Hello,

We build automatic parcel stations and are fitting a pair for a courier, one in town and one 15 km away across hills. To fly between them we need a six-rotor delivery drone. We would take 12 a year, at about €12,000 each without batteries.

It carries one carton, 365 x 260 x 122 mm, usually 3 kg and never more than 4 kg. With 3 kg it must stay up for half an hour at 30 km/h. The courier's permit stops at 13 kg take-off mass. The station's bay holds a circle 1.6 m across and 400 mm high, rotors turning, and its chargers are for 22.2 V packs.

A lift table 180 mm wide brings the carton up through a flat landing plate, centred under the aircraft within 3 mm, and stops with the carton's bottom 20 mm above the plate. It takes deliveries away the same way. Nobody is there, so the aircraft must take hold and let go by itself. Losing power must not drop the parcel, and the station must be able to tell from below, without radio, that the parcel is held.

It flies in rain and crosses a few roads. One failed autopilot must not end the flight. If the aircraft does fail, it must come down with its rotors stopped, at 6 m/s or less. Hard landings will bend arms, so our technician must be able to change one at the station with hand tools and leave the body whole.

The maker is a small sheet-metal and machining shop. It cannot lay up carbon parts, and at these numbers there is no money for steel moulds.

Regards

The designer's answer:

**Half an hour in the air**

I start with mass, because everything hangs on it. My budget is 3.70 kg of aircraft, 3.75 kg of batteries and 0.23 kg of empty carton, 7.68 kg in all. When I add up the parts I get nearer 8.3 kg, mostly because the shop works in aluminium and laminate, so I carry the higher figure. With 0.3 kg of cables and a 4 kg parcel, its carton included, the take-off mass is about 12.4 kg, or 121 N. Each rotor hovers at 20 N. I ask 35 N of each at full throttle: 6 x 35 / 121 = 1.7 times the weight, which leaves room for gusts and steering.

The motors stand on an 800 mm circle, 400 mm apart, and turn 380 mm propellers with about 20 mm between the swept circles. Propellers of 330 mm would shorten the arms, but ideal hover power rises as diameter falls, by 15% here. I estimate 1,500 W at cruise with 3 kg; that would become 1,725 W. Two 22.2 V, 20 Ah packs hold 888 Wh, which is 35 minutes at 1,500 W but only 31 at 1,725.

Packs of 16 Ah would save 0.75 kg. Power goes roughly with mass to the power of 1.5, so cruise would take 1,350 W, but their 710 Wh would last only 32 minutes with 3 kg and 28 with 4 kg, and the 15 km take 30. The larger packs are 225 mm long, and their tray nearly fills the room between the carrier's two cross bars.

A 420 rpm/V motor gives 60 / (2π x 420) = 0.0227 N m per ampere. Hover with 4 kg takes 0.43 N m, or 19 A, against 0.45 N m rated. That 4% is less than my estimate can vouch for, so the windings' heat in a long hover must be measured. The 0.75 N m peak takes 33 A, inside a 40 A speed controller. The propeller sits directly on the bell, which runs in two 4 x 9 x 4 ball bearings, so no reducer is needed.

**Stacking it under 400 mm**

The carton hangs between the legs of two portal frames. The packs lie on a tray above it, and the body sits above them. Packs on top would block the way out for a parachute, which I need: with the rotors stopped, nothing else slows 12.4 kg to 6 m/s. The stack reaches 349 mm at the parachute's lid. That is why the canister is short and wide. The canopy bag is about 105 mm across and 68 mm high; packed 75 mm across it would stand 133 mm and bring the aircraft to 414 mm.

**Arms that come out**

Arms made in one with the body would be light, but a bent one would scrap the body. I use separate 7075-T6 tubes, 22.2 x 0.7 mm. Four end at 500 mm radius and two run on to 685 mm. Full thrust bends a tube at its outer clamp with 35 x 288 = 10,080 N mm. That is 45 MPa across the section with the pin hole and about three times that at the hole's rim, against a yield of 503 MPa. The motor end rises 1.7 mm. A 16 mm tube would also be strong enough, but it would rise 4.6 mm, and with 0.2 kg on its end it would swing at about 31 Hz, right on the 32 Hz of the autopilots' gel mounts.

Each root lies in two milled saddles at radii 60 and 112 mm. The outer one is pulled up with 35 x 340 / 52 = 229 N, and its two screws give roughly 1,200 N of preload. A slot in the tube's end stops on a pin, which sets reach and angle. In the body's sleeve the tube slides through a printed former on an O-ring and is never glued.

The body is two vacuum-formed ABS halves of one shape, so one tool makes both. It encloses two laser-cut aluminium decks. The lower deck, in 7075, is bonded into the shell and carries the arms' roots. The upper deck is 239 mm across and lifts out through the shell's 242 mm opening.

**Taking hold of the carton**

A belly hook would need a special carton. Sliding forks would need some 35 mm of travel a side on rails close to a wet landing plate. I choose two hinged jaws of folded sheet on 6.35 mm shafts, which run in plain bushes in the frames. Shut, each lip reaches 31 mm under the carton. Open by 40 degrees, lips and fingers stand behind the legs' inner edges, 4 mm clear of the carton on each side. Fingers on the same shafts close across its ends with 3.5 mm to spare.

Two foam pads press the carton down with about 30 N so that it cannot rattle. With 40 N of parcel, each jaw carries 35 N. At the lip's tip that is 35 x 42 = 1.47 N m on the shaft, and about 80 MPa in the web around its seven screws, against 190 MPa. A full-throttle climb at 1.7 g raises that to 49 N and about 110 MPa.

A servo could hold this by torque alone, until its power fails. Instead, its 9 mm horn pushes a link onto a 24 mm lever and ends 10 degrees past dead centre, with the link against a stop post. The parcel's weight then presses the linkage harder onto its stop. The link carries about 65 N, so the servo needs at most 65 x 9 = 0.59 N m on the way; it is rated at 0.67 and stalls at 2.

For the station, the left jaw turns a thin bent rod through both feet. Its crank lies level when that jaw is shut and turns up by about 61 degrees as it opens. The rod cannot show the right jaw, or that either is locked, so a lamp on the rear frame's right leg shines down past the shut jaw. The monitor board lights it only while the carton sensor sees a carton and both jaws' sensors and both servos report the lock.

The frames are routed from 6 mm phenolic laminate, thick enough to seat the bushes over their whole length. They screw to four square posts under the lower deck.

**Throwing the canopy**

A gas charge would be lighter, but a spring can be tried on the bench and cocked again. Five coils of 2.3 mm wire give 1.44 N/mm, or 101 N when compressed by 70 mm. Over 45 mm of stroke that is 3.1 J, which throws some 0.3 kg at over 4 m/s before friction. A bought pyrotechnic pin puller releases it.

**Wires and boards**

A distribution board in the middle of the lower deck feeds six speed controllers, which lie on thermal pads on the deck. Phase wires run inside the arms and part at bullet connectors. Two autopilots have separate 5 V rails and receivers. A monitor board chooses between them, and in a fall it cuts the motors and fires the pin. Motors, propellers, servos, autopilots, receivers and canopy are bought.

**Building it and mending it**

The lower deck is fitted out first and bonded into the lower shell half, then the upper half goes on. The arms slide in from outside, the motors are clamped on, and the carrier is hung and wired while the bay between the decks is open. Upper deck, avionics, the cocked ejector and the cover follow. To change an arm, the technician sets the arming switch to SAFE, removes its motor and the top cover, lifts the upper deck with what stands on it, takes off two clamp halves and draws the tube out.

**Against the brief**

- Half an hour with 3 kg: 35 minutes by estimate with the packs run flat, to be tested. Half an hour takes 750 of the 888 Wh and leaves 15% for landing. With 4 kg the time falls to about 31 minutes. The 15 km take 30, which leaves almost no reserve, so 4 kg must not go that far as drawn. Larger packs within the 0.6 kg left under the permit, or a faster cruise, must be worked out and then flown.
- Take-off mass: about 12.4 kg against 13, to be weighed. It is over my own budget.
- Bay: met, 1,370 mm across and 349 mm high.
- 22.2 V packs: met.
- Carton and lift table: not met as drawn, and to be tested once the fingers are moved. At the full 3 mm of error, 1 mm remains beside the carton. Lengthwise only 0.5 mm remains before a finger catches its rim, and the shafts' end play can take 0.4 mm of that. The 0.1 mm left cannot cover a card carton's tolerance, so the fingers must move outward on longer shafts. The table must push up with about 30 N besides the parcel's weight, and an open lip passes only 2.6 mm above the plate, which must be clean; the buyer has yet to confirm both.
- Parcel held without power: met by the dead-centre lock.
- Station can tell from below: met on the aircraft by the lamp; the station needs an eye for it in the landing plate, just inside the right rear foot, which the buyer must still agree to. Without the lamp, the rod shows only that the left jaw is shut, not that it is locked.
- Rain: to be tested. The arms are plugged and drained, but the deck's air slots are open downward and the packs hang in the open. How boards, plugs and packs are sealed must be settled first.
- One failed autopilot: met for the autopilots. The monitor board, through which both steer, remains a single point of failure. If it fails, the parachute stays in: missed. A second trigger with its own cell and fall sensor must cut the motors and fire the pin; how it does so past the monitor board, and without ending a sound flight by mistake, has to be worked out. The arming switch must make this trigger dead too, or lifting the upper deck to change an arm could set off the ejector.
- Rotors stopped and 6 m/s descent: to be tested. The speed controllers brake when the monitor board cuts their pulses; the 2.1 m canopy needs a drag coefficient of 1.6 at 12.4 kg. That is twice a plain round canopy's, so an annular one is bought on its measured sink rate, and whether it packs into the same bag must be checked.
- Arm change: hand tools are enough, but it is not met as drawn. The canopy's three bridle legs are spliced round root blocks without slack, so the deck cannot lift off until they get a link that opens below it and enough slack to raise the deck and reach that link. All 24 root screws come out for one arm, and a tube badly bent inside its sleeve must be sawn off at the mouth.
- Price: not costed; parts and hours must be added up against the €12,000 before an offer. One forming tool for both shell halves, laser-cut sheet, stock tube and bar, and printed parts serve it.

**Before it flies over a road**

The second trigger is not yet in the model that follows, and the annular canopy has still to be tried in its bag. Both hold up its release, as do the fingers' longer shafts, the bridle's links and the sealing against rain.

design.py (build123d, millimetres) builds the pieces and their assembly, and ends with product, the parts list, where each made piece names the folder of its shop programs. Its other words: bodies: what moves as one, the first standing still; joins: how the copies of a body hold; joints: a tree, each at 0 in the pose drawn; stops: copies that meet at the end of a range; loops: pins that close a linkage; springs: their two ends; cables: drawn only; order: each copy with the way it comes from, and how far; show: about six seconds of the product at work; bends: pressed aside as the other moves; carries: the load of its use; yearly: how many are made in a year; spec: the ratings, loads, sizes and flows of such a product; drives: what moves each axis; tools: tool points with their payload; balances: it walks, flies, swims or balances. Part 1 of 3:

FILE: design.py
"""Six-rotor parcel drone with a two-jaw carton carrier and a parachute."""

import functools
import math

from build123d import *


# ---- Airframe
ARM_Z = 256  # tube axes above the feet
ARMS = (30, 90, 150, 210, 270, 330)
LONG_ARMS = (90, 270)
SHORT_ARMS = tuple(a for a in ARMS if a not in LONG_ARMS)
BAYS = (0, 60, 120, 180, 240, 300)  # between the arms
MOTOR_R = 400
TUBE_D, TUBE_WALL = 22.225, 0.7
TUBE_ROOT = 54
TUBE_LEAD_IN = (1.2, 0.4)  # length and depth of the taper that takes the root end through its O-ring
SHORT_TIP, LONG_TIP = 500, 685
PLUG_CAP, PLUG_DEPTH, PLUG_BORE = 2, 8, 17
LEAD_X, LEAD_HOLE = 9, 8  # phase wires leave the tube under the motor
BUNG_R, BUNG_D, BUNG_BORE = 66, 22, 5.8  # foam, potted round the phase wires and pushed in dry, keeps rain in the tube from the power board
DRAIN_D, DRAIN_RADII = 3, (86, MOTOR_R - LEAD_X)  # over the lower deck's air inlet, and under the motor

SHELL_WALL = 1
BODY_R, BODY_H, CROWN_R, OPENING_R = 162, 32, 128, 121
BODY_SHOULDER = (152, 20)  # radius and height halfway round the rim
SLEEVE_ROWS = ((140, 31, 17), (317, 12.6, 12.5))  # radius, half width, half height; the bead of peelable sealant in each mouth is left out
SLEEVE_BLEND, BRACE_BLEND, SLEEVE_RUN_ON = 6, 3, 3
BRACE_R, BRACE_HALF_W, BRACE_HALF_H = 274, 9.5, 7
BRACES = BAYS[::2]
GLUE = 0.1  # bond line
FORMER_R, FORMER_L, FORMER_PLAY = 230, 10, 0.4  # ties both shell halves together; the tube slides through it and is never glued
ORING_BORE, ORING_CORD = 22, 1.5  # EPDM, with silicone grease: carries the sleeve on its tube, and seals it
ORING_GROOVE_D, ORING_GROOVE_W, ORING_IN = 24.6, 1.8, 4.5  # the groove's floor, and its middle from the former's wide face
STRIP_H, STRIP_T, STRIP_ARC = 12, 3, 30  # laps the seam between two sleeves, and lines the halves up

SHEET_T, BEND_R = 1.21, 1.5
DECK_T = SHEET_T  # the decks also cool the speed controllers and avionics
LOWER_DECK_R, DECK_EYE = 127, 40
UPPER_DECK_R = OPENING_R - 1.5  # it lifts out through the shell's opening
LOWER_DECK_Z = ARM_Z - BODY_H + SHELL_WALL
FLOOR_Z = LOWER_DECK_Z + DECK_T
M3_CLEAR, M3_LOOSE, CLINCH_HOLE = 3.2, 3.4, 4.2

CLAMP_W, CLAMP_H, CLAMP_T, CLAMP_PITCH = 35, 14, 5, 29
CLAMP_GAP = 0.25  # each half stops short of the split, so the slit stays open on any stock tube; the screws are drawn evenly to 0.4 N m above their running torque
SADDLE_PIN_D, SADDLE_PIN_L, SADDLE_PIN_IN = 2, 6, 1.4  # through each upper half: clocks it on the tube, and locates the motor plate or deck
SADDLE_PIN_HOLE, SADDLE_PIN_PLATE, SADDLE_PIN_DECK = 2.1, 2.3, 2.5
ROOT_RADII, ROOT_T, ROOT_H = (60, 112), 6, ARM_Z - FLOOR_Z
ROOT_WINDOW, ROOT_WINDOW_DOWN = (20, 11), 20
ROOT_TAP = 6.5
DOWEL_D, DOWEL_L, DOWEL_R = 3, 6, ROOT_RADII[0]  # sets each tube's reach and keeps its lead hole on top
DOWEL_SLOT, DOWEL_LEAD_IN = 3.1, 1  # open to the root end: with its two clamp halves off, a tube draws out through its sleeve
PRESS, SADDLE_PRESS = 0.03, 0.02  # the seats of pins and bushes are reamed this much under size
DOWEL_DOWN = ROOT_WINDOW_DOWN - ROOT_WINDOW[1] / 2
UPPER_DECK_Z = ARM_Z + CLAMP_H
SHELF_Z = UPPER_DECK_Z + DECK_T

COVER_WALL, COVER_FLANGE, COVER_HOLE = 1.2, 1.3, 3.6
COVER_SPACER, WASHER_T, FOAM_T = 20, 0.5, 5  # the spacers leave the foam gasket 64% of its thickness
COVER_Z = SHELF_Z + COVER_SPACER
GASKET_Z = (ARM_Z + BODY_H + COVER_Z - FOAM_T) / 2
COVER_R, GASKET_ARC = 134, 36  # warm air leaves between the gasket's six arcs, under the cover's eave
DOME_R, DOME_RISE, DOME_H, DOME_EYE_R = 108, 71, 54, 59
COVER_SCREW_R = 114

# ---- Rotors
MOUNT_PITCH = 33
MOUNT_L, MOUNT_W, MOUNT_T, MOUNT_WAIST_R = 41, 37, 1.9, 24.5
MOTOR_Z = ARM_Z + CLAMP_H + MOUNT_T
MOTOR_D, MOTOR_BASE_H, BELL_TOP, MOTOR_H = 34, 9, 41, 48
BELL_SEAM = (0.8, 0.4)  # width and depth of the groove between the can and its cap
MOTOR_CROSS = (19, 25)  # four M3 on the usual 19 x 25 cross, set diagonally
MOTOR_HOLES = [(s * c / 2 * math.cos(math.radians(a)), s * c / 2 * math.sin(math.radians(a))) for c, a in zip(MOTOR_CROSS, (45, 135)) for s in (1, -1)]
STATOR_D, STATOR_Z, STATOR_H, STATOR_TEETH, MAGNETS = 28.4, 12, 27, 12, 14
MOTOR_SHAFT, BEARING_D, BEARING_W, BEARING_ZS = 4, 9, 4, (2, 35)  # 684ZZ
FULL_THRUST, FULL_RPM = 35, 7700  # newtons of one rotor, at 0.75 N m; hover with 4 kg takes 20 N and 0.43 N m
PROP_D, PROP_PITCH, PROP_HUB_D, PROP_HUB_H, PROP_SCREWS = 380, 140, 20, 7, 12
BLADE_ROWS = ((7, 13, 5.5), (24, 17, 4), (45, 28, 3), (70, 34, 2.6), (105, 31, 2.2), (140, 24, 1.7), (170, 16, 1.3), (PROP_D / 2 - 0.5, 7, 0.9))  # radius, chord, thickness

# ---- Carrier
CARTON_W, CARTON_L, CARTON_H, CARTON_Z = 260, 365, 122, 20
CARTON_WALL, CARTON_RECESS = 2.2, 27
LOCK_SLOT, LOCK_IN, LOCK_PITCH = (36, 6), 25, 100  # the slots that lock its ends
PARCEL_LIFT = 0.3  # the jaws raise it into the foam pads as the horns pass dead centre
PARCEL_DROP = CARTON_Z + CARTON_H + 8  # until the carton is clear of the feet
FRAME_Y = 110  # inner faces
FRAME_T = 6
LEG_IN, LEG_OUT, LEG_TOP, BEAM_LOW, BEAM_TOP = 134, 176, 199, 153, 184
BEAM_SLOT, BEAM_SLOT_PITCH = (50, 15), 78  # lightening
POST_X, POST_W, POST_TAP = 44, 7.938, 8
POST_Y = FRAME_Y - POST_W / 2
POST_SCREW_ZS = (167, 178)
STRETCHER_X, STRETCHER_Z, STRETCHER_W, STRETCHER_H = 122, 152.4, 6.35, 12.7  # two bars on edge, from frame to frame, keep the legs from swaying
STRETCHER_TAPS, STRETCHER_HOLE, STRETCHER_HOLE_YS, HAUNCH_Z = (-3.3, 3.3), 8, range(-84, 85, 14), 145
TRAY_Z = 152  # its top face
POST_L = LOWER_DECK_Z - TRAY_Z
TRAY_HALF_X, TRAY_HALF_Y, TRAY_LIP, TRAY_CORNER, TRAY_BEND_R = 115, 109.5, 6, 3, 3.2
PACK_LIFT = 7.5  # a pack comes out to the right, over the lip and the stretcher
PAD_X, PAD_W, PAD_L, PAD_T = 80, 12, 36, 12  # two pads of soft foam (35 kPa at a quarter) press the carton on the jaws with 30 N in all

SHAFT_X, SHAFT_Z, SHAFT_D, SHAFT_FLAT = 141, 65, 6.35, 2.4  # 1/4 inch bright bar h9; the jaw's flat lies 2.4 from the axis
SHAFT_HALF, SHAFT_JAW_FLAT, SHAFT_LEAD_IN = 193, 109, 0.8
BUSH_D, BUSH_L, BUSH_FLANGE_D, BUSH_FLANGE_T = 7.938, 6.35, 12.7, 0.8  # flanged bush 1/4 x 5/16 x 1/4 inch
BUSH_SEAT = BUSH_D - PRESS
JAW_OPEN = 40  # open, lips and fingers stand behind the legs' inner edges
JAW_NIP = 0.4  # the jaw closes that much further as the horn passes dead centre
JAW_HALF, JAW_TIP_X, JAW_TOP, JAW_EAR = 100, 99, 5, 108.8
JAW_SCREW_YS = range(-90, 91, 30)
SCALLOP = (32, 98, 16)  # from, to, depth
HUB_D, HUB_T, HUB_BORE = 13, 6, SHAFT_D + 0.03
HUB_PIN_D, HUB_PIN_L = 2.5, 12  # ISO 8752 spring pins place the levers and fingers and carry their torque
FINGER_L, FINGER_DROP, FINGER_TIP_D, FINGER_Y = 32, 42, 5, 189
LEVER_L, LEVER_TIP_D, LEVER_DROP = 24, 8, JAW_OPEN / 2
SERVO_X, SERVO_Z = 162, 128
SERVO_L, SERVO_W, SERVO_NOSE, SERVO_UP, SERVO_DOWN = 40.4, 20, 10.1, 10, 26.7  # standard 40 x 20 servo
SERVO_EARS, SERVO_EAR_T, SERVO_PITCH = 54.5, 2.5, (49.5, 10)
SERVO_MID = SERVO_NOSE - SERVO_L / 2
SERVO_HOLES = [(SERVO_MID + i * SERVO_PITCH[0] / 2, k * SERVO_PITCH[1] / 2) for i in (-1, 1) for k in (-1, 1)]
HORN_R, HORN_FACE, HORN_PAST = 9, 17, 10  # shut, the horn stands 10 degrees, or 1.6 mm, past dead centre
LINK_T, LINK_W = 2.28, 8
PIVOT_D, PIVOT_PLAY, PIVOT_BORE, PIVOT_L = 4.5, 0.06, 3.1, 2.6
LINK_Y = -FRAME_Y - FRAME_T - HORN_FACE  # faces of the horns and levers
STOP_X, STOP_Z, STOP_D, STOP_L, STOP_TAP = 146, 112, 7.938, 34, 8
ROD_X, ROD_Z, ROD_D, ROD_BEND = 156, 14, 2.5, 3
CRANK_R, CRANK_Y, CRANK_PIN = 15, -166, 11  # shut, the crank lies level and points inward, 14 above the ground
ROD_END_Y, ROD_LINK_Y, ROD_LINK_W = 122, -172, 6.4
COLLAR_D, COLLAR_T = 8, 4.5
JAW_SENSOR_D, JAW_SENSOR_PITCH, JAW_SENSOR_L, JAW_SENSOR_GAP = 5, 0.5, 20, 2  # two nuts set the gap
MAGNET_D, MAGNET_R = 4, 14.5  # in the lever, facing the sensor while the jaw is shut


def polar(r, angle, z=None):
    x, y = r * math.cos(math.radians(angle)), r * math.sin(math.radians(angle))
    return (x, y) if z is None else (x, y, z)


def swing(centre, r, angle):
    return (centre[0] + polar(r, angle)[0], centre[1] + polar(r, angle)[1])


def heading(a, b):
    return math.degrees(math.atan2(b[1] - a[1], b[0] - a[0]))


def crank_angle(centre, r, pin, link):
    """Where a crank stands, anticlockwise of the line to the pin, when a link joins the two."""
    d = math.dist(centre, pin)
    return heading(centre, pin) + math.degrees(math.acos((r * r + d * d - link * link) / (2 * r * d)))


# The linkages in x and z, for the right side; the left is their mirror
LEVER_PIN = swing((SHAFT_X, SHAFT_Z), LEVER_L, -LEVER_DROP)
LEVER_PIN_OPEN = swing((SHAFT_X, SHAFT_Z), LEVER_L, JAW_OPEN - LEVER_DROP)
JAW_SENSOR = swing((SHAFT_X, SHAFT_Z), MAGNET_R, -LEVER_DROP)
HORN_SHUT = heading((SERVO_X, SERVO_Z), LEVER_PIN) - HORN_PAST
HORN_PIN = swing((SERVO_X, SERVO_Z), HORN_R, HORN_SHUT)
LINK_L = math.dist(HORN_PIN, LEVER_PIN)
HORN_SWING = int(crank_angle((SERVO_X, SERVO_Z), HORN_R, LEVER_PIN_OPEN, LINK_L) - HORN_SHUT)
CRANK_END = (ROD_X - CRANK_R, ROD_Z)
ROD_LINK_L = math.dist(LEVER_PIN, CRANK_END)
HUB_PIN_YS = (*(e * y for e in (-1, 1) for y in (FINGER_Y, LINK_Y + HUB_T / 2)), -ROD_LINK_Y - HUB_T / 2)  # one shaft serves both sides, end for end

# ---- Parachute ejector
EJECTOR_R, EJECTOR_WALL, EJECTOR_H = 56, 1.5, 76
EJECTOR_FLARE, EJECTOR_FLARE_H = 1.5, 20  # the wall thickens toward the feet, which take the piston's blow
EJECTOR_FEET, EJECTOR_SLOTS, EJECTOR_FOOT_R, EJECTOR_FOOT_T = BAYS[::2], BAYS[1::2], 61, 5
SPRING_D, SPRING_WIRE, SPRING_COILS, SPRING_FREE, SPRING_L = 36, 2.3, 5, 94, 24  # 100 N cocked
STEM_D, STEM_PLAY, STEM_HEAD_D, STEM_PILOT_D, STEM_HEAD_T, STEM_TAP, STEM_NOSE = 10, 0.1, 40.5, 31, 2, 9, 1.5
PIN_D, PIN_SHORT = 3, 2.5  # the pin ends 2.5 short of the stem's axis, in a groove that runs all round
OVERTRAVEL = 0.25  # pressed down until its head meets the cup, the stem offers the middle of its groove to the pin
GROOVE_D, GROOVE_W = 4.5, PIN_D + 2 * OVERTRAVEL
CUP_D, CUP_BORE, CUP_DEPTH, CUP_FLOOR, CUP_CONE = 39.8, 37.4, SPRING_L - OVERTRAVEL, 2, 2
CUP_FLANGE_D, CUP_FLANGE_T, CUP_SCREW_R = 56, 2.5, 25
CUP_BOSS_D, CUP_BOSS_L, PIN_DOWN = 20, 10, 5
SPRING_Z = SHELF_Z + CUP_FLANGE_T - CUP_DEPTH
PIN_Z = SPRING_Z - CUP_FLOOR - PIN_DOWN
PISTON_Z = SPRING_Z + SPRING_L + STEM_HEAD_T
STEM_L = PISTON_Z - PIN_Z + PIN_DOWN
PISTON_R, PISTON_T, PISTON_SKIRT, PISTON_STROKE = 54.1, 3, 30, 45
SKIRT_WALL, SKIRT_ROOT, SKIRT_TAPER = 1.5, 5, 15  # the skirt thickens toward the floor, which bends it as the lugs strike their stops
CANOPY_PLAY = 0.2
LUG_W, LUG_H, LUG_OUT = 10, 6, 3.5
LID_R, LID_WALL, LID_T, LID_SKIRT = 58, 1.5, 1.4, 9
SEAL_W, SEAL_SQUEEZE = 5, 1.3  # the foam ring keeps the rain out, and grips the lid with some four times the weight of lid and canopy
LID_Z = SHELF_Z + EJECTOR_H
BRIDLE_R, BRIDLE_ARMS = 36, ARMS[::2]
PULLER_ANGLE, PULLER_STROKE, PULLER_L = 60, 12, 22
PULLER_NOTCH_R, PULLER_NOTCH_W = 38, 11  # the cup is cocked on the bench, and goes in through the upper deck with its puller

# ---- Electrics
BOARD_T, BOARD_LIFT = 1.6, 6
POWER_BOARD_R, POWER_BOARD_PITCH, ESC_PAD_R, ESC_PAD_GAP = 46, 45, 40.5, 7.2
BATTERY_PADS = ((0, 11), (10, 5), (10, -5), (0, -11))  # plus and minus of each pack
POWER_BOARD_HOLES = [(i * POWER_BOARD_PITCH / 2, k * POWER_BOARD_PITCH / 2) for i in (-1, 1) for k in (-1, 1)]
POWER_PLUGS, POWER_PLUG_R = {"rail A": 101, "rail B": 281, "left servo": 215, "right servo": 325, "servo signals": 260}, 40
ESC_R, ESC_L, ESC_W, ESC_H, ESC_PAD_T = 84, 42, 22, 9, 0.5
ESC_Z = FLOOR_Z + ESC_PAD_T
AIR_SLOT, AIR_SLOT_AT = (14, 7), (77, 20)  # on both sides of each speed controller
BULLET_R, BULLET_D, BULLET_L, BULLET_SPREAD = 335, 4.6, 20, 3  # with slack in the tube, they pass the bare lead hole one by one; the grommet rides on the motor's leads, and is snapped in after them
TIE_W, TIE_T = 3.6, 1
HARNESS_HOLES, HARNESS_R, HARNESS_HOLE_D = (76, 256, 284), 100, 10
LEAD_TIE_X, LEAD_TIE_ROOM = 88, 3.6  # the leads of servos and sensors are tied to the front beam
PACK_L, PACK_W, PACK_H, PACK_Y = 225, 80, 52, 41
STRAP_X, STRAP_W, STRAP_T = 40, 20, 1
SOCKET_X, SOCKET_Y, SOCKET_TAPS = -100, 26, (-9, 2)  # XT90, under the lower deck; the plugs stand free beyond the packs' left ends
SERVO_PLUG, SERVO_PLUG_X, SERVO_LEAD_Z = (22, 7, 7), 137, BEAM_TOP - 2
MODULE_R = 84  # the ring of avionics on the upper deck
MONITOR_ANGLE, MONITOR_L, MONITOR_W, MONITOR_PITCH = 90, 76, 40, (68, 32)
MONITOR_PLUGS = {"controller A": (-17.6, -15), "recorder": (0, -15), "lamp": (7.5, -15), "controller B": (17.6, -15), "radio": (-33.5, -5.5), "carton": (-33.5, 4.5), "pin": (33.5, -6), "cell": (33.5, 4),
                 "motors": (-22.5, 15), "servos": (-9.6, 15), "left jaw": (0.8, 15), "right jaw": (10, 15), "switch": (22, 15)}
CONTROLLER_ANGLES, CONTROLLER_W, CONTROLLER_H, CONTROLLER_PITCH = (253, 287), 36, 10, 30.5
DAMPERS = [polar(r, 270 + s * a) for r, a in ((74, 41), (97, 36)) for s in (-1, 1)]
DAMPER_D, DAMPER_WAIST, DAMPER_H, DAMPER_STUD, DAMPED_T = 8, 6, 8, 6, 2  # gel: the plate rings at 32 Hz, a third of the rotors' speed
DAMPED_Z = SHELF_Z + DAMPER_H
RECEIVER_ANGLES, RADIO_ANGLE, RECORDER_ANGLE, CELL_ANGLE = (0, 180), 143, 211, 45
RECEIVER_PITCH, RADIO_PITCH, RECORDER_PITCH, EAR_W, EAR_T = 40, 52, 28, 8, 2
CELL_SIZE, CELL_Z = (30, 20, 6), SHELF_Z + FOAM_T
MODULE_PITCH, SOCKET_Z, RADIO_SOCKET_Z = 16, 3, 8
CAMERA_W, CAMERA_D, CAMERA_TILT, CAMERA_PITCH, CAMERA_SCREW_Z = 26, 16, 30, 16, 174
BRACKET_W, BRACKET_FOOT, BRACKET_KNEE, BRACKET_ARM = 28, 6, 14, 28
SWITCH_X, SWITCH_Z, SWITCH_D = -80, 169, 12
CARTON_SENSOR = (-38, -95)
LAMP_X, LAMP_Z = 155, 160  # inside the rear frame's right leg, where the shut jaw leaves the view from below free


def turned(points, angle, r=0):
    """Points given as (outward, across) from a place at radius r, in the deck's coordinates."""
    return [swing(polar(r + u, angle), v, angle + 90) for u, v in points]


def corners(length, width):
    return [(i * length / 2, k * width / 2) for i in (-1, 1) for k in (-1, 1)]


CLAMP_HOLES = [p for a in ARMS for r in ROOT_RADII for p in turned([(0, -CLAMP_PITCH / 2), (0, CLAMP_PITCH / 2)], a, r)]
POSTS = corners(2 * POST_X, 2 * POST_Y)
COVER_HOLES = [polar(COVER_SCREW_R, a) for a in BAYS]
CUP_HOLES = [polar(CUP_SCREW_R, a) for a in EJECTOR_FEET]
FOOT_HOLES = [polar(EJECTOR_FOOT_R, a) for a in EJECTOR_FEET]
MONITOR_HOLES = turned(corners(*MONITOR_PITCH[::-1]), MONITOR_ANGLE, MODULE_R)
CONTROLLER_HOLES = [p for a in CONTROLLER_ANGLES for p in turned(corners(CONTROLLER_PITCH, CONTROLLER_PITCH), a, MODULE_R)]
MODULES = (*((a, RECEIVER_PITCH) for a in RECEIVER_ANGLES), (RADIO_ANGLE, RADIO_PITCH), (RECORDER_ANGLE, RECORDER_PITCH))
MODULE_HOLES = [p for a, pitch in MODULES for p in turned([(0, -pitch / 2), (0, pitch / 2)], a, MODULE_R)]
CLINCH_NUTS = [*MONITOR_HOLES, *MODULE_HOLES, *DAMPERS, *CUP_HOLES, *FOOT_HOLES]  # what stands on the upper deck comes off from above
BRIDLE_HOLES = [polar(BRIDLE_R, a) for a in BRIDLE_ARMS]
SOCKET_HOLES = [(SOCKET_X - x, s * SOCKET_Y) for s in (1, -1) for x in SOCKET_TAPS]
SADDLE_RADII = (*ROOT_RADII, MOTOR_R - MOUNT_PITCH / 2, MOTOR_R + MOUNT_PITCH / 2)
SENSOR_HOLES = [swing(CARTON_SENSOR, MODULE_PITCH / 2, a) for a in (0, 180)]
LOW = (Align.CENTER, Align.CENTER, Align.MIN)
HIGH = (Align.CENTER, Align.CENTER, Align.MAX)


# ================================================================ Airframe


def oval(plane, half_w, half_h):
    return Face(Wire([Edge.make_ellipse(half_w, half_h, plane, start_angle=270, end_angle=630)]))


def body_section(wall):
    """Half of the round body in x and z, smaller by wall."""
    r, z = BODY_SHOULDER[0] - wall * math.sqrt(0.5), BODY_SHOULDER[1] - wall * math.sqrt(0.5)
    with BuildSketch(Plane.XZ) as section:
        with BuildLine():
            rim = Spline((CROWN_R, wall - BODY_H), (r, -z), (BODY_R - wall, 0), (r, z), (CROWN_R, BODY_H - wall), tangents=((1, 0), (-1, 0)))
            Polyline(rim @ 1, (0, BODY_H - wall), (0, wall - BODY_H), rim @ 0)
        make_face()
    return section.sketch


@functools.cache
def hull(wall=0.0, past=0.0):
    """Body, sleeves and braces as one blended solid, smaller by wall; the sleeves run on by past."""
    (root, *root_size), (tip, *tip_size) = SLEEVE_ROWS
    with BuildPart() as sleeve:
        loft([oval(Plane.YZ.offset(x), w - wall, h - wall) for x, (w, h) in ((root, root_size), (tip + past, tip_size))])
    with BuildPart() as brace:
        revolve(oval(Plane.XZ.shift_origin((BRACE_R, 0, 0)), BRACE_HALF_W - wall, BRACE_HALF_H - wall), Axis.Z, 60)
    with BuildPart() as body:
        revolve(body_section(wall), Axis.Z)
        add([sleeve.part.rotate(Axis.Z, a) for a in ARMS] + [brace.part.rotate(Axis.Z, a - 30) for a in BRACES])
        for radius, blend in ((BODY_R, SLEEVE_BLEND), (BRACE_R, BRACE_BLEND)):
            seams = body.edges().filter_by(GeomType.BSPLINE).filter_by(lambda e: e.is_closed and abs(math.hypot(e.center().X, e.center().Y) - radius) < 14)
            fillet(seams, blend + wall)
    return body.part


@functools.cache
def make_shell_half():
    """Two of these, bonded rim to rim, are the red body."""
    with BuildPart() as shell:
        add(hull())
        split(bisect_by=Plane.XY)
        add(hull(SHELL_WALL, SLEEVE_RUN_ON), mode=Mode.SUBTRACT)
        Cylinder(OPENING_R, 3 * BODY_H, mode=Mode.SUBTRACT)
    return shell.part


def make_sleeve_former():
    """Fills the sleeve round the tube, whose axis is z; x is across. The groove's outer flank slopes, so that it prints without support."""
    (root, *root_size), (tip, *tip_size) = SLEEVE_ROWS
    sizes = {z: [a + (b - a) * (FORMER_R + z - root) / (tip + SLEEVE_RUN_ON - root) - SHELL_WALL - GLUE for a, b in zip(root_size, tip_size)] for z in (0, FORMER_L)}
    bore, floor = (TUBE_D + FORMER_PLAY) / 2, ORING_GROOVE_D / 2
    low, high = ORING_IN - ORING_GROOVE_W / 2, ORING_IN + ORING_GROOVE_W / 2
    with BuildPart() as former:
        loft([oval(Plane.XY.offset(z), *size) for z, size in sizes.items()])
        Cylinder(bore, FORMER_L, align=LOW, mode=Mode.SUBTRACT)
        chamfer(former.edges().filter_by(GeomType.CIRCLE), 0.4)
        with BuildSketch(Plane.XZ):
            Polygon((bore, low), (floor, low), (floor, high), (bore, high + floor - bore), align=None)
        revolve(axis=Axis.Z, mode=Mode.SUBTRACT)
    return former.part


def make_seam_strip():
    with BuildPart() as strip:
        with BuildSketch(Plane.XZ.rotated((0, 0, -STRIP_ARC / 2))):
            add(Plane.XZ.to_local_coords(body_section(SHELL_WALL + GLUE)))
            with Locations((BODY_R - SHELL_WALL - GLUE - STRIP_T, 0)):
                Rectangle(2 * STRIP_T, STRIP_H / 2, align=(Align.MIN, Align.MIN), mode=Mode.INTERSECT)
            mirror(about=Plane.XZ)
        revolve(axis=Axis.Z, revolution_arc=STRIP_ARC)
    return strip.part


def dome(wall=0.0):
    """The cover's outside, or with wall the room under it."""
    top = COVER_FLANGE if not wall else 0
    with BuildPart() as solid:
        with BuildSketch(Plane.XZ):
            with BuildLine():
                crown = EllipticalCenterArc((0, -4), DOME_R - wall, DOME_RISE + 4 - wall, start_angle=0, arc_size=90)
                Polyline(crown @ 1, (0, -4), crown @ 0)
            make_face()
            with Locations((0, top)):
                Rectangle(COVER_R + 10, 10, align=(Align.MIN, Align.MAX))
            split(bisect_by=Plane.XZ.offset(wall - DOME_H))
            fillet(vertices().filter_by(lambda v: abs(v.Y - top) < 0.01 and v.X < DOME_R and v.X > 1), 2 + wall)
            fillet(vertices().group_by(Axis.Y)[-1].sort_by(Axis.X)[-1], 20 - wall)
        revolve(axis=Axis.Z)
    return solid.part


def make_top_cover():
    with BuildPart() as cover:
        add(dome())
        add(dome(COVER_WALL), mode=Mode.SUBTRACT)
        Cylinder(COVER_R, 2 * DOME_H, align=LOW, mode=Mode.INTERSECT)
        Cylinder(DOME_EYE_R, 2 * DOME_H, align=LOW, mode=Mode.SUBTRACT)  # the parachute's lid comes through here
        with Locations(*COVER_HOLES):
            Cylinder(COVER_HOLE / 2, 4 * COVER_FLANGE, mode=Mode.SUBTRACT)
    return cover.part


def make_cover_gasket():
    with BuildPart() as gasket:
        with BuildSketch():
            with BuildLine():
                CenterArc((0, 0), (CROWN_R + OPENING_R) / 2, -GASKET_ARC / 2, GASKET_ARC)
            trace(line_width=CROWN_R - OPENING_R)
        extrude(amount=FOAM_T, dir=(0, 0, 1))
    return gasket.part


def make_lower_deck():
    with BuildPart() as deck:
        with BuildSketch():
            Circle(LOWER_DECK_R)
            Circle(DECK_EYE / 2, mode=Mode.SUBTRACT)  # battery leads
            with PolarLocations(DRAIN_RADII[0], 6, ARMS[0]):
                Circle(10, mode=Mode.SUBTRACT)  # air inlets under the tubes
            with PolarLocations(AIR_SLOT_AT[0], 6, BAYS[0]), GridLocations(1, 2 * AIR_SLOT_AT[1], 1, 2):
                SlotOverall(*AIR_SLOT, mode=Mode.SUBTRACT)  # air to the speed controllers
            with PolarLocations(ESC_R, 6, BAYS[0]):
                with Locations((0, -ESC_W / 2 - TIE_T / 2), (0, ESC_W / 2 + TIE_T / 2)):
                    Circle(2.1, mode=Mode.SUBTRACT)  # cable ties
            with Locations(*[polar(HARNESS_R, a) for a in HARNESS_HOLES]):
                Circle(HARNESS_HOLE_D / 2, mode=Mode.SUBTRACT)
            with Locations(*CLAMP_HOLES, *POSTS, *POWER_BOARD_HOLES, *SOCKET_HOLES):
                Circle(M3_CLEAR / 2, mode=Mode.SUBTRACT)
        extrude(amount=DECK_T)
    return deck.part


def make_upper_deck():
    with BuildPart() as deck:
        with BuildSketch():
            Circle(UPPER_DECK_R)
            Circle(DECK_EYE / 2, mode=Mode.SUBTRACT)
            with Locations(Rot(0, 0, PULLER_ANGLE)):
                SlotCenterPoint((PULLER_NOTCH_R / 2, 0), (0, 0), PULLER_NOTCH_W, mode=Mode.SUBTRACT)
            with Locations(*[polar(r, a) for a in ARMS for r in ROOT_RADII]):
                Circle(SADDLE_PIN_DECK / 2, mode=Mode.SUBTRACT)
            with Locations(*BRIDLE_HOLES):
                Circle(HARNESS_HOLE_D / 2, mode=Mode.SUBTRACT)
            with Locations(*[polar(sum(ROOT_RADII) / 2, a) for a in (*CONTROLLER_ANGLES, MONITOR_ANGLE, ARMS[-1])]):
                Circle(10, mode=Mode.SUBTRACT)  # air
            with Locations(*turned([(0, s * (CELL_SIZE[1] + TIE_T) / 2) for s in (-1, 1)], CELL_ANGLE, MODULE_R), *CLINCH_NUTS):
                Circle(CLINCH_HOLE / 2, mode=Mode.SUBTRACT)  # the cell's tie, and the clinch nuts
            with Locations(*CLAMP_HOLES, *COVER_HOLES):
                Circle(M3_CLEAR / 2, mode=Mode.SUBTRACT)
        extrude(amount=DECK_T)
    return deck.part


def saddle(height):
    """Outline of a clamp piece: the tube's axis is the origin, the piece lies toward +y."""
    with BuildSketch() as outline:
        with Locations((0, CLAMP_GAP)):
            Rectangle(CLAMP_W, height - CLAMP_GAP, align=(Align.CENTER, Align.MIN))
        Circle(TUBE_D / 2, mode=Mode.SUBTRACT)
        chamfer(outline.vertices().filter_by(lambda v: abs(v.X) < CLAMP_W / 2 - 1), 0.5)  # lead-in for the tube
    return outline.sketch


def make_clamp_half():
    with BuildPart() as clamp:
        extrude(saddle(CLAMP_H), amount=CLAMP_T / 2, both=True)
        with Locations(Plane.XZ), Locations((-CLAMP_PITCH / 2, 0), (CLAMP_PITCH / 2, 0)):
            Cylinder(M3_CLEAR / 2, 3 * CLAMP_H, mode=Mode.SUBTRACT)
        with Locations(Plane.XZ):
            Cylinder((SADDLE_PIN_D - SADDLE_PRESS) / 2, 3 * CLAMP_H, mode=Mode.SUBTRACT)
    return clamp.part


ROOT_THREADS = [((x, y, 0), way, depth) for x in (-CLAMP_PITCH / 2, CLAMP_PITCH / 2) for y, way, depth in ((CLAMP_GAP, 1, ROOT_TAP), (ROOT_H, -1, ROOT_TAP))]


def tapped(at, along, d, depth):
    """A blind thread at its major diameter, with the tap drill's hole and point beyond it."""
    core = d - {2.5: 0.45, 3: 0.5}[d]
    with BuildPart(Plane(at, z_dir=along)) as hole:
        Cylinder(d / 2, depth, align=LOW)
        Cylinder(core / 2, depth + 1.5, align=LOW)
        with Locations((0, 0, depth + 1.5)):
            Cone(core / 2, 0, 0.3 * core, align=LOW)
    return hole.part


def make_root_block():
    with BuildPart() as block:
        extrude(saddle(ROOT_H), amount=ROOT_T / 2, both=True)
        with BuildSketch():
            with Locations((0, ROOT_WINDOW_DOWN)):
                RectangleRounded(*ROOT_WINDOW, 3.5)  # the parachute's bridle is looped through here
        extrude(amount=ROOT_T, both=True, mode=Mode.SUBTRACT)
        Cylinder((DOWEL_D - PRESS) / 2, ROOT_WINDOW_DOWN, rotation=(-90, 0, 0), align=LOW, mode=Mode.SUBTRACT)
        add([tapped(at, (0, way, 0), 3, depth) for at, way, depth in ROOT_THREADS], mode=Mode.SUBTRACT)
    return block.part


def arm_tube(tip):
    taper_l, taper_h = TUBE_LEAD_IN
    with BuildPart() as tube:
        with BuildSketch(Plane.YZ):
            Circle(TUBE_D / 2)
            Circle(TUBE_D / 2 - TUBE_WALL, mode=Mode.SUBTRACT)
        extrude(amount=tip - PLUG_CAP - TUBE_ROOT)
        root = tube.faces().sort_by(Axis.X)[0]
        chamfer(root.outer_wire().edges(), taper_h, taper_l, reference=root)
        with Locations((MOTOR_R - LEAD_X - TUBE_ROOT, 0, 0)):
            Cylinder(LEAD_HOLE / 2, TUBE_D, align=LOW, mode=Mode.SUBTRACT)
        with BuildSketch():
            SlotCenterPoint((0, 0), (DOWEL_R - TUBE_ROOT, 0), DOWEL_SLOT)
            RegularPolygon(DOWEL_SLOT / 2 + DOWEL_LEAD_IN, 4)  # flares the slot's mouth
        extrude(amount=-TUBE_D, mode=Mode.SUBTRACT)
        with Locations(*[(r - TUBE_ROOT, 0, 0) for r in SADDLE_RADII]):
            Cylinder(SADDLE_PIN_HOLE / 2, TUBE_D, align=LOW, mode=Mode.SUBTRACT)
        with Locations(*[(r - TUBE_ROOT, 0, 0) for r in DRAIN_RADII]):
            Cylinder(DRAIN_D / 2, TUBE_D, align=HIGH, mode=Mode.SUBTRACT)
    return tube.part


def make_short_tube():
    return arm_tube(SHORT_TIP)


def make_long_tube():
    return arm_tube(LONG_TIP)


PLUG_D, PLUG_CAP_D = 20.6, 22.2  # 0.1 of glue all round


def make_tube_plug():
    with BuildPart() as plug:
        Cylinder(PLUG_CAP_D / 2, PLUG_CAP, align=HIGH)
        Cylinder(PLUG_D / 2, PLUG_DEPTH, align=LOW)
        rims = plug.edges().filter_by(GeomType.CIRCLE).sort_by(Axis.Z)
        chamfer([rims[0], rims[-1]], 0.5)
        Cylinder(PLUG_BORE / 2, PLUG_DEPTH, align=LOW, mode=Mode.SUBTRACT)
    return plug.part


def make_tube_bung():
    return ring(BUNG_D, BUNG_BORE, FOAM_T)


def make_motor_plate():
    with BuildPart() as plate:
        with BuildSketch():
            RectangleRounded(MOUNT_L, MOUNT_W, 4)
            with Locations((0, -MOTOR_D / 2 - MOUNT_WAIST_R), (0, MOTOR_D / 2 + MOUNT_WAIST_R)):
                Circle(MOUNT_WAIST_R, mode=Mode.SUBTRACT)  # waisted to the motor's outline
            with GridLocations(MOUNT_PITCH, 1, 2, 1):
                Circle(SADDLE_PIN_PLATE / 2, mode=Mode.SUBTRACT)
            Circle(2.75, mode=Mode.SUBTRACT)  # under the shaft's end
            with Locations((-LEAD_X, 0), (LEAD_X, 0)):
                Circle(LEAD_HOLE / 2, mode=Mode.SUBTRACT)  # phase wires and air
            with Locations(*MOTOR_HOLES, *corners(MOUNT_PITCH, CLAMP_PITCH)):
                Circle(M3_CLEAR / 2, mode=Mode.SUBTRACT)
        extrude(amount=MOUNT_T)
    return plate.part


# ================================================================ Motor and propeller, bought


def make_motor_base():
    with BuildPart() as base:
        Cylinder(MOTOR_D / 2 - 0.5, MOTOR_BASE_H, align=LOW)
        chamfer(base.edges().sort_by(Axis.Z)[0], 0.6)
        with Locations((0, 0, 4.5)):
            Cylinder(MOTOR_D / 2 - 1.7, MOTOR_BASE_H, align=LOW, mode=Mode.SUBTRACT)
        with Locations((0, 0, 6)), PolarLocations(MOTOR_D / 2 - 1, 6, 30):
            Box(4, 8, 2.4, mode=Mode.SUBTRACT)  # cooling slots
        Cylinder(5.5, BEARING_ZS[1] + BEARING_W, align=LOW)  # bearing tube that carries the stator
        Cylinder(3.5, MOTOR_H, align=LOW, mode=Mode.SUBTRACT)
        Cylinder(BEARING_D / 2, BEARING_ZS[0] + BEARING_W, align=LOW, mode=Mode.SUBTRACT)
        with Locations((0, 0, BEARING_ZS[1])):
            Cylinder(BEARING_D / 2, BEARING_W, align=LOW, mode=Mode.SUBTRACT)
        with Locations((-LEAD_X, 0), (LEAD_X, 0)):
            Cylinder(3.3, 5, align=LOW, mode=Mode.SUBTRACT)
        with Locations(*MOTOR_HOLES):
            Cylinder(1.5, 5, align=LOW, mode=Mode.SUBTRACT)
    return base.part


def make_motor_stator():
    with BuildPart() as stator:
        with BuildSketch(Plane.XY.offset(STATOR_Z)):
            Circle(STATOR_D / 2)
            with PolarLocations(STATOR_D / 2, STATOR_TEETH):
                Rectangle(3, 1.4, mode=Mode.SUBTRACT)  # slots between the teeth
        extrude(amount=STATOR_H)
        with Locations((0, 0, STATOR_Z + STATOR_H / 2)), PolarLocations(STATOR_D / 2 - 4.3, STATOR_TEETH, 15):
            Box(5.4, 3.4, STATOR_H + 4)  # the coils' heads
        Cylinder(5.5, MOTOR_H, align=LOW, mode=Mode.SUBTRACT)
    return stator.part


def make_motor_bearing():
    with BuildPart() as bearing:
        Cylinder(BEARING_D / 2, BEARING_W, align=LOW)
        Cylinder(MOTOR_SHAFT / 2 + 0.02, BEARING_W, align=LOW, mode=Mode.SUBTRACT)
        with BuildSketch(Plane.XY, Plane.XY.offset(BEARING_W)):
            Circle(3.8)
            Circle(2.8, mode=Mode.SUBTRACT)
        extrude(amount=0.2, both=True, mode=Mode.SUBTRACT)  # shields
    return bearing.part


def make_motor_bell():
    r, low, shaft = MOTOR_D / 2, MOTOR_BASE_H + 0.5, MOTOR_SHAFT / 2
    clip, shoulder = BEARING_ZS[0] - 0.05, BEARING_ZS[1] + BEARING_W + 0.05
    wide, deep = BELL_SEAM
    with BuildPart() as bell:
        with BuildSketch(Plane.XZ):
            Polygon((0, 0.4), (shaft, 0.4), (shaft, clip - 0.6), (2.8, clip - 0.6), (2.8, clip), (shaft, clip), (shaft, shoulder), (2.8, shoulder),
                    (2.8, 41), (8, 41), (8, 44), (r - 5, 44), (r - 1, BELL_TOP - 1), (r - 1, low), (r, low), (r, BELL_TOP - wide), (r - deep, BELL_TOP - wide), (r - deep, BELL_TOP), (r, BELL_TOP),
                    (r - 1.2, BELL_TOP + 3.2), (r - 4.5, MOTOR_H - 1), (PROP_HUB_D / 2, MOTOR_H - 1), (PROP_HUB_D / 2, MOTOR_H), (shaft, MOTOR_H), (shaft, MOTOR_H + 3.5), (shaft - 0.5, MOTOR_H + 4), (0, MOTOR_H + 4), align=None)
        revolve(axis=Axis.Z)
        with Locations((0, 0, STATOR_Z)), PolarLocations(STATOR_D / 2 + 1.1, MAGNETS):
            Box(1.6, 4.8, STATOR_H, align=LOW)  # magnets
        with Locations((0, 0, BELL_TOP)), PolarLocations(r - 3.6, 6, 30):
            Cylinder(1.8, 8, align=LOW, mode=Mode.SUBTRACT)  # air holes
        with Locations((-PROP_SCREWS / 2, 0, MOTOR_H), (PROP_SCREWS / 2, 0, MOTOR_H)):
            Cylinder(1.5, 6, align=HIGH, mode=Mode.SUBTRACT)
    return bell.part


def blade_section(radius, chord, thick, hand):
    twist = min(math.degrees(math.atan(PROP_PITCH / (2 * math.pi * radius))), 24, 0.9 * radius - 6)
    plane = Plane((radius, 0, PROP_HUB_H / 2 + radius / 60), x_dir=(0, hand * math.cos(math.radians(twist)), math.sin(math.radians(twist))), z_dir=(hand, 0, 0))
    nose, tail, camber = (0.42 * chord, 0), (-0.58 * chord, 0), 0.03 * chord * (radius > 20)
    with BuildSketch(plane) as aerofoil:
        with BuildLine():
            for side in (1, -1):
                Spline(nose, (0.3 * chord, 0.6 * camber + side * 0.4 * thick), (0.05 * chord, camber + side * 0.5 * thick), (-0.3 * chord, 0.7 * camber + side * 0.3 * thick), tail)
        make_face()
    return aerofoil.sketch


def propeller(hand):
    with BuildPart() as blade:
        loft([blade_section(*row, hand) for row in BLADE_ROWS])
    with BuildPart() as prop:
        Cylinder(PROP_HUB_D / 2, PROP_HUB_H, rotation=(0, 0, 90), align=LOW)
        add([blade.part, blade.part.rotate(Axis.Z, 180)])
        Cylinder(MOTOR_SHAFT / 2 + 0.03, 3 * PROP_HUB_H, mode=Mode.SUBTRACT)
        with Locations((-PROP_SCREWS / 2, 0), (PROP_SCREWS / 2, 0)):
            Cylinder(M3_CLEAR / 2, 3 * PROP_HUB_H, mode=Mode.SUBTRACT)
    return prop.part


def make_propeller_ccw():
    return propeller(1)


def make_propeller_cw():
    return propeller(-1)


# ================================================================ Carrier


FRAME_HOLES = [(s * x, z) for s in (1, -1) for x, z in (*((POST_X, z) for z in POST_SCREW_ZS), *((STRETCHER_X, STRETCHER_Z + z) for z in STRETCHER_TAPS))]


def portal():
    """Outline of a carrier frame in x and height, with the holes that both frames have."""
    right = [(STRETCHER_X - 17, BEAM_LOW), (STRETCHER_X - 5, HAUNCH_Z), (LEG_IN, HAUNCH_Z), (LEG_IN, 0), (LEG_OUT, 0), (LEG_OUT, LEG_TOP - 14), (LEG_OUT - 8, LEG_TOP), (LEG_IN + 3, LEG_TOP), (LEG_IN - 3, BEAM_TOP)]
    with BuildSketch() as outline:
        Polygon(*right, *[(-x, z) for x, z in reversed(right)], align=None)
        fillet(outline.vertices().filter_by(lambda v: v.Y < 1), 11)
        fillet(outline.vertices().filter_by(lambda v: v.Y > HAUNCH_Z - 1), 5)
        with Locations((-SHAFT_X, SHAFT_Z), (SHAFT_X, SHAFT_Z)):
            Circle(BUSH_SEAT / 2, mode=Mode.SUBTRACT)
        with Locations((-ROD_X, ROD_Z)):
            Circle(ROD_D / 2 + 0.1, mode=Mode.SUBTRACT)
        with Locations(*FRAME_HOLES):
            Circle(M3_CLEAR / 2, mode=Mode.SUBTRACT)
    return outline.sketch


def make_front_frame():
    with BuildPart() as frame:
        extrude(portal(), amount=FRAME_T, dir=(0, 0, 1))
        with BuildSketch():
            with GridLocations(BEAM_SLOT_PITCH, 1, 3, 1), Locations((0, (BEAM_LOW + BEAM_TOP) / 2)):
                SlotOverall(*BEAM_SLOT)
            for s in (-1, 1):
                with Locations((s * SERVO_X, SERVO_Z + SERVO_MID)):
                    RectangleRounded(SERVO_W + 0.8, SERVO_L + 0.8, 1.7)
                with Locations((s * STOP_X, STOP_Z), *[(s * SERVO_X + v, SERVO_Z + u) for u, v in SERVO_HOLES]):
                    Circle(M3_CLEAR / 2)
                with Locations((s * JAW_SENSOR[0], JAW_SENSOR[1])):
                    Circle(JAW_SENSOR_D / 2 + 0.1)
        extrude(amount=FRAME_T, mode=Mode.SUBTRACT)
    return frame.part


def make_rear_frame():
    with BuildPart() as frame:
        extrude(portal(), amount=FRAME_T, dir=(0, 0, 1))
        with BuildSketch():  # lightening slot, arming switch, camera and lamp
            with Locations((BEAM_SLOT_PITCH, (BEAM_LOW + BEAM_TOP) / 2)):
                SlotOverall(*BEAM_SLOT)
            with Locations((SWITCH_X, SWITCH_Z)):
                Circle(SWITCH_D / 2 + 0.1)
            with Locations((-CAMERA_PITCH / 2, CAMERA_SCREW_Z), (CAMERA_PITCH / 2, CAMERA_SCREW_Z), *[(LAMP_X, LAMP_Z + s * MODULE_PITCH / 2) for s in (-1, 1)]):
                Circle(M3_CLEAR / 2)
        extrude(amount=FRAME_T, mode=Mode.SUBTRACT)
    return frame.part


def make_hanger_post():
    with BuildPart() as post:
        Box(POST_W, POST_W, POST_L, align=LOW)
        add([tapped((0, 0, 0), (0, 0, 1), 3, POST_TAP), tapped((0, 0, POST_L), (0, 0, -1), 3, POST_TAP)], mode=Mode.SUBTRACT)
        with Locations(*[(0, 0, z - TRAY_Z) for z in POST_SCREW_ZS]):
            Cylinder(1.5, POST_W, rotation=(90, 0, 0), mode=Mode.SUBTRACT)
    return post.part


def make_stretcher():
    with BuildPart() as bar:
        Box(STRETCHER_W, 2 * FRAME_Y, STRETCHER_H)
        add([tapped((0, s * FRAME_Y, z), (0, -s, 0), 3, POST_TAP) for s in (-1, 1) for z in STRETCHER_TAPS], mode=Mode.SUBTRACT)
        with Locations(*[(0, y, 0) for y in STRETCHER_HOLE_YS]):
            Cylinder(STRETCHER_HOLE / 2, STRETCHER_W, rotation=(0, 90, 0), mode=Mode.SUBTRACT)
    return bar.part


def tray_openings():
    with BuildSketch() as openings:
        with Locations((0, -34), (0, 34)):
            RectangleRounded(56, 54, 10)
        with Locations(*corners(122, 68)):
            RectangleRounded(18, 54, 8)
        with Locations(*corners(146, 186)):
            RectangleRounded(26, 18, 6)
        with Locations(*corners(2 * STRAP_X, 2 * (PACK_Y + PACK_W / 2 + STRAP_T / 2))):
            SlotOverall(STRAP_W + 3, 3)
        with Locations((0, -93), (0, 93)):
            RectangleRounded(40, 18, 6)
        with Locations(*POSTS, *SENSOR_HOLES):
            Circle(M3_LOOSE / 2)
    return openings.sketch


def make_battery_tray():
    with BuildPart() as tray:
        with BuildSketch(Plane.XZ) as section:
            with Locations((0, -SHEET_T)):
                Rectangle(2 * TRAY_HALF_X, TRAY_LIP + SHEET_T, align=(Align.CENTER, Align.MIN))
            Rectangle(2 * (TRAY_HALF_X - SHEET_T), TRAY_LIP, align=(Align.CENTER, Align.MIN), mode=Mode.SUBTRACT)
            fillet(section.vertices().group_by(Axis.Y)[1], TRAY_BEND_R)
            fillet(section.vertices().group_by(Axis.Y)[0], TRAY_BEND_R + SHEET_T)
        extrude(amount=TRAY_HALF_Y, both=True)
        fillet(tray.edges().filter_by(Axis.X).group_by(Axis.Z)[-1], TRAY_CORNER)
        extrude(tray_openings(), amount=2 * SHEET_T, both=True, mode=Mode.SUBTRACT)
    return tray.part


def make_parcel_pad():
    with BuildPart() as pad:
        with BuildSketch():
            RectangleRounded(PAD_W, PAD_L, 3)
        extrude(amount=PAD_T)
    return pad.part


JAW_DOWN = SHAFT_Z - CARTON_Z  # from the shaft's axis to the face that carries the carton
JAW_IN = SHAFT_X - JAW_TIP_X
JAW_EAR_H, JAW_EAR_R, JAW_HOLE = 11, 6, 2.7

def jaw_outline(length):
    """The jaw from its scalloped edge on, for that length along x."""
    start, end, depth = SCALLOP
    radius = ((end - start) ** 2 / 4 + depth**2) / (2 * depth)
    with BuildSketch() as outline:
        with Locations((-JAW_IN, 0)):
            Rectangle(length, 2 * JAW_HALF, align=(Align.MIN, Align.CENTER))
        with Locations(*[(depth - radius - JAW_IN, s * (start + end) / 2) for s in (-1, 1)]):
            Circle(radius, mode=Mode.SUBTRACT)
        fillet(outline.vertices().group_by(Axis.X)[0], 1)
    return outline.sketch


def jaw_ears():
    """The top of the jaw's web, whose ears bear on the bushes' flanges; x is upward from the hinge's axis."""
    with BuildSketch() as ears:
        with Locations((JAW_TOP, 0)):
            Rectangle(JAW_EAR_H, 2 * JAW_EAR, align=(Align.MAX, Align.CENTER))
            Rectangle(2 * JAW_EAR_H, 2 * JAW_HALF, align=(Align.MAX, Align.CENTER))
        fillet(ears.vertices().group_by(Axis.X)[1].filter_by(lambda v: abs(v.Y) < JAW_EAR - 1), JAW_EAR_R)
    return ears.sketch


def make_jaw():
    """The hinge's axis is y; the lip points to -x."""
    back = -SHAFT_FLAT
    with BuildPart() as jaw:
        with BuildSketch(Plane.XZ) as section:
            Polygon((back, JAW_TOP), (back - SHEET_T, JAW_TOP), (back - SHEET_T, -JAW_DOWN), (-JAW_IN, -JAW_DOWN), (-JAW_IN, -JAW_DOWN - SHEET_T), (back, -JAW_DOWN - SHEET_T), align=None)
            heel = section.vertices().filter_by(lambda v: v.Y < 0 and v.X > -JAW_IN + 1).sort_by(Axis.X)
            fillet(heel[0], BEND_R)
            fillet(section.vertices().group_by(Axis.X)[-1].sort_by(Axis.Y)[0], BEND_R + SHEET_T)
        extrude(amount=JAW_HALF, both=True)
        extrude(jaw_outline(JAW_IN), amount=2 * JAW_DOWN, both=True, mode=Mode.INTERSECT)
        extrude(Plane((back, 0, 0), x_dir=(0, 0, 1), z_dir=(-1, 0, 0)) * jaw_ears(), amount=SHEET_T, dir=(-1, 0, 0))
        with Locations(*[(back, y, 0) for y in JAW_SCREW_YS]):
            Cylinder(JAW_HOLE / 2, 4 * SHEET_T, rotation=(0, 90, 0), mode=Mode.SUBTRACT)
    return jaw.part


def make_jaw_shaft():
    with BuildPart() as shaft:
        Cylinder(SHAFT_D / 2, 2 * SHAFT_HALF, rotation=(90, 0, 0))
        chamfer(shaft.edges().filter_by(GeomType.CIRCLE), SHAFT_LEAD_IN)
        with Locations((-SHAFT_FLAT, 0, 0)):
            Box(2, 2 * SHAFT_JAW_FLAT, 2 * SHAFT_D, align=(Align.MAX, Align.CENTER, Align.CENTER), mode=Mode.SUBTRACT)  # for the jaw
        with Locations(*[(0, y, 0) for y in HUB_PIN_YS]):
            Cylinder(HUB_PIN_D / 2, 2 * SHAFT_D, mode=Mode.SUBTRACT)
        with Locations(*[(0, y, 0) for y in JAW_SCREW_YS]):
            Cylinder(1.25, 2 * SHAFT_D, rotation=(0, 90, 0), mode=Mode.SUBTRACT)
    return shaft.part


def hub_arm(tip, root_d, tip_d):
    """Outline of a hub with a tapered arm that ends round at tip."""
    way = heading((0, 0), tip)
    lean = 90 - math.degrees(math.asin((root_d - tip_d) / 2 / math.hypot(*tip)))
    with BuildSketch() as outline:
        Polygon(polar(root_d / 2, way - lean), swing(tip, tip_d / 2, way - lean), swing(tip, tip_d / 2, way + lean), polar(root_d / 2, way + lean), align=None)
        with Locations(tip):
            Circle(tip_d / 2)
        Circle(HUB_D / 2)
        fillet(outline.vertices().filter_by(lambda v: abs(math.hypot(v.X, v.Y) - HUB_D / 2) < 0.01 and math.dist((v.X, v.Y), tip) < math.hypot(*tip) - 1 and abs(v.Y) > 0.01), 4)
        Circle(HUB_BORE / 2, mode=Mode.SUBTRACT)
    return outline.sketch


LEVER_TIP, LEVER_HOLE, FINGER_HOLE = (LEVER_L, 0), 90 + LEVER_DROP, 90 - FINGER_DROP  # the pins stand upright while the jaws are shut


def make_finger():
    with BuildPart() as finger:
        extrude(hub_arm((-FINGER_L, 0), 7, FINGER_TIP_D), amount=HUB_T / 2, both=True)
        with Locations(Rot(0, 0, FINGER_HOLE)):
            Cylinder(HUB_PIN_D / 2, HUB_D + 2, rotation=(0, 90, 0), mode=Mode.SUBTRACT)
    return finger.part


def make_lever():
    with BuildPart() as lever:
        extrude(hub_arm(LEVER_TIP, 9, LEVER_TIP_D), amount=HUB_T / 2, both=True)
        with Locations(Rot(0, 0, LEVER_HOLE)):
            Cylinder(HUB_PIN_D / 2, HUB_D + 2, rotation=(0, 90, 0), mode=Mode.SUBTRACT)
        with Locations(LEVER_TIP):
            Cylinder(1.5, HUB_T, mode=Mode.SUBTRACT)
        with Locations((MAGNET_R, 0)):
            Cylinder((MAGNET_D + 0.03) / 2, HUB_T, mode=Mode.SUBTRACT)
    return lever.part


def make_servo_link():
    """From the horn's pin, at the origin, along x to the lever's; its nose lies on the stop post."""
    along, across = polar(math.dist(HORN_PIN, (STOP_X, STOP_Z)), heading(HORN_PIN, (STOP_X, STOP_Z)) - heading(HORN_PIN, LEVER_PIN))
    with BuildPart() as link:
        with BuildSketch() as outline:
            SlotCenterPoint((LINK_L / 2, 0), (0, 0), LINK_W)
            with Locations((along + 2, 0)):
                Rectangle(8, -across - STOP_D / 2, align=(Align.CENTER, Align.MAX))
            fillet(outline.vertices().filter_by(lambda v: v.Y < 0 and 1 < v.X < LINK_L - 1), 1.5)
            with Locations((0, 0), (LINK_L, 0)):
                Circle(PIVOT_D / 2, mode=Mode.SUBTRACT)
        extrude(amount=LINK_T / 2, both=True)
    return link.part


ROD_EYE = 2.6


def make_rod_link():
    with BuildPart() as link:
        with BuildSketch():
            SlotCenterPoint((ROD_LINK_L / 2, 0), (0, 0), 4.6)
            Circle(LINK_W / 2)
            Circle(PIVOT_D / 2, mode=Mode.SUBTRACT)
            with Locations((ROD_LINK_L, 0)):
                Circle(ROD_LINK_W / 2)
                Circle(ROD_EYE / 2, mode=Mode.SUBTRACT)
        extrude(amount=LINK_T / 2, both=True)
    return link.part


def make_pivot_bush():
    with BuildPart() as bush:
        Cylinder((PIVOT_D - PIVOT_PLAY) / 2, PIVOT_L, align=LOW)
        Cylinder(PIVOT_BORE / 2, PIVOT_L, align=LOW, mode=Mode.SUBTRACT)
    return bush.part


def make_stop_post():
    with BuildPart() as post:
        Cylinder(STOP_D / 2, STOP_L, align=LOW)
        chamfer(post.edges().filter_by(GeomType.CIRCLE), 0.4)
        add(tapped((0, 0, 0), (0, 0, 1), 3, STOP_TAP), mode=Mode.SUBTRACT)
    return post.part


def make_tell_tale_rod():
    """Turns with the left jaw: its crank, which points to +x, shows from the ground whether that jaw is shut."""
    with BuildPart() as rod:
        with BuildLine() as path:
            FilletPolyline((0, ROD_END_Y), (0, CRANK_Y), (CRANK_R, CRANK_Y), (CRANK_R, CRANK_Y - CRANK_PIN), radius=ROD_BEND)
        with BuildSketch(Plane.XZ.offset(-ROD_END_Y)):
            Circle(ROD_D / 2)
        sweep(path=path.wire())
    return rod.part


def bracket_face():
    """The camera's seat on the bracket, whose origin lies between its screws on the frame's face."""
    tilt, reach = math.radians(CAMERA_TILT), BRACKET_ARM - CAMERA_W / 2
    knee = Vector(0, SHEET_T, BRACKET_KNEE)
    return Plane(knee + Vector(0, math.sin(tilt), math.cos(tilt)) * reach, x_dir=(1, 0, 0), z_dir=(0, math.cos(tilt), -math.sin(tilt)))


def make_camera_bracket():
    knee = (SHEET_T, BRACKET_KNEE)
    back = (0, knee[1] + SHEET_T * math.tan(math.radians(CAMERA_TILT / 2)))
    end = swing(knee, BRACKET_ARM, 90 - CAMERA_TILT)
    with BuildPart() as bracket:
        with BuildSketch(Plane.YZ) as section:
            Polygon((0, -BRACKET_FOOT), (SHEET_T, -BRACKET_FOOT), knee, end, swing(end, SHEET_T, 180 - CAMERA_TILT), back, align=None)
            fillet(section.vertices().sort_by_distance((*knee, 0))[0], BEND_R)
            fillet(section.vertices().sort_by_distance((*back, 0))[0], BEND_R + SHEET_T)
        extrude(amount=BRACKET_W / 2, both=True)
        with Locations(Plane.XZ, bracket_face()), Locations((-CAMERA_PITCH / 2, 0), (CAMERA_PITCH / 2, 0)):
            Cylinder(M3_LOOSE / 2, 4 * SHEET_T, mode=Mode.SUBTRACT)
    return bracket.part


# ================================================================ Parachute ejector


def make_ejector_tube():
    with BuildPart() as tube:
        Cylinder(EJECTOR_R, EJECTOR_H, align=LOW)
        Cone(EJECTOR_R + EJECTOR_FLARE, EJECTOR_R, EJECTOR_FLARE_H, align=LOW)
        with BuildSketch():
            with PolarLocations(EJECTOR_FOOT_R - 4, 3, EJECTOR_FEET[0]):
                RectangleRounded(16, 14, 4)
            with Locations(*FOOT_HOLES):
                Circle(M3_LOOSE / 2, mode=Mode.SUBTRACT)
        extrude(amount=EJECTOR_FOOT_T)
        Cylinder(EJECTOR_R - EJECTOR_WALL, EJECTOR_H, align=LOW, mode=Mode.SUBTRACT)
        with PolarLocations(EJECTOR_R, 3, EJECTOR_SLOTS[0]):  # guide the piston's lugs and stop them
            Box(8, LUG_W + 0.8, PISTON_Z - SHELF_Z + LUG_H + PISTON_STROKE, align=LOW, mode=Mode.SUBTRACT)
    return tube.part


PIN_DEPTH = CUP_DEPTH + CUP_FLOOR + PIN_DOWN - CUP_FLANGE_T
PULLER_THREAD, PULLER_SEAT = 6, CUP_BOSS_D / 2


def make_spring_cup():
    """The flange's underside is z = 0; the pin puller screws in along x."""
    floor = CUP_FLANGE_T - CUP_DEPTH
    under, end = floor - CUP_FLOOR, floor - CUP_FLOOR - CUP_BOSS_L
    with BuildPart() as cup:
        with BuildSketch(Plane.XZ):
            Polygon((STEM_D / 2 + CUP_CONE, floor), (STEM_D / 2, floor - CUP_CONE), (STEM_D / 2, end), (CUP_BOSS_D / 2 - 0.5, end), (CUP_BOSS_D / 2, end + 0.5), (CUP_BOSS_D / 2, under), (CUP_D / 2 - 0.5, under), (CUP_D / 2, under + 0.5),
                    (CUP_D / 2, 0), (CUP_FLANGE_D / 2, 0), (CUP_FLANGE_D / 2, CUP_FLANGE_T), (CUP_BORE / 2 + 0.5, CUP_FLANGE_T), (CUP_BORE / 2, CUP_FLANGE_T - 0.5), (CUP_BORE / 2, floor), align=None)
        revolve(axis=Axis.Z)
        with PolarLocations(CUP_SCREW_R, 3, EJECTOR_FEET[0] - PULLER_ANGLE):
            Cylinder(M3_CLEAR / 2, 4 * CUP_FLANGE_T, mode=Mode.SUBTRACT)
        with Locations((0, 0, -PIN_DEPTH)):
            Cylinder(PULLER_THREAD / 2, CUP_BOSS_D, rotation=(0, 90, 0), align=LOW, mode=Mode.SUBTRACT)
    return cup.part


def make_ejector_spring():
    with BuildPart() as spring:
        Cylinder(SPRING_D / 2, SPRING_L, align=LOW)
        Cylinder(SPRING_D / 2 - SPRING_WIRE, SPRING_L, align=LOW, mode=Mode.SUBTRACT)
    return spring.part
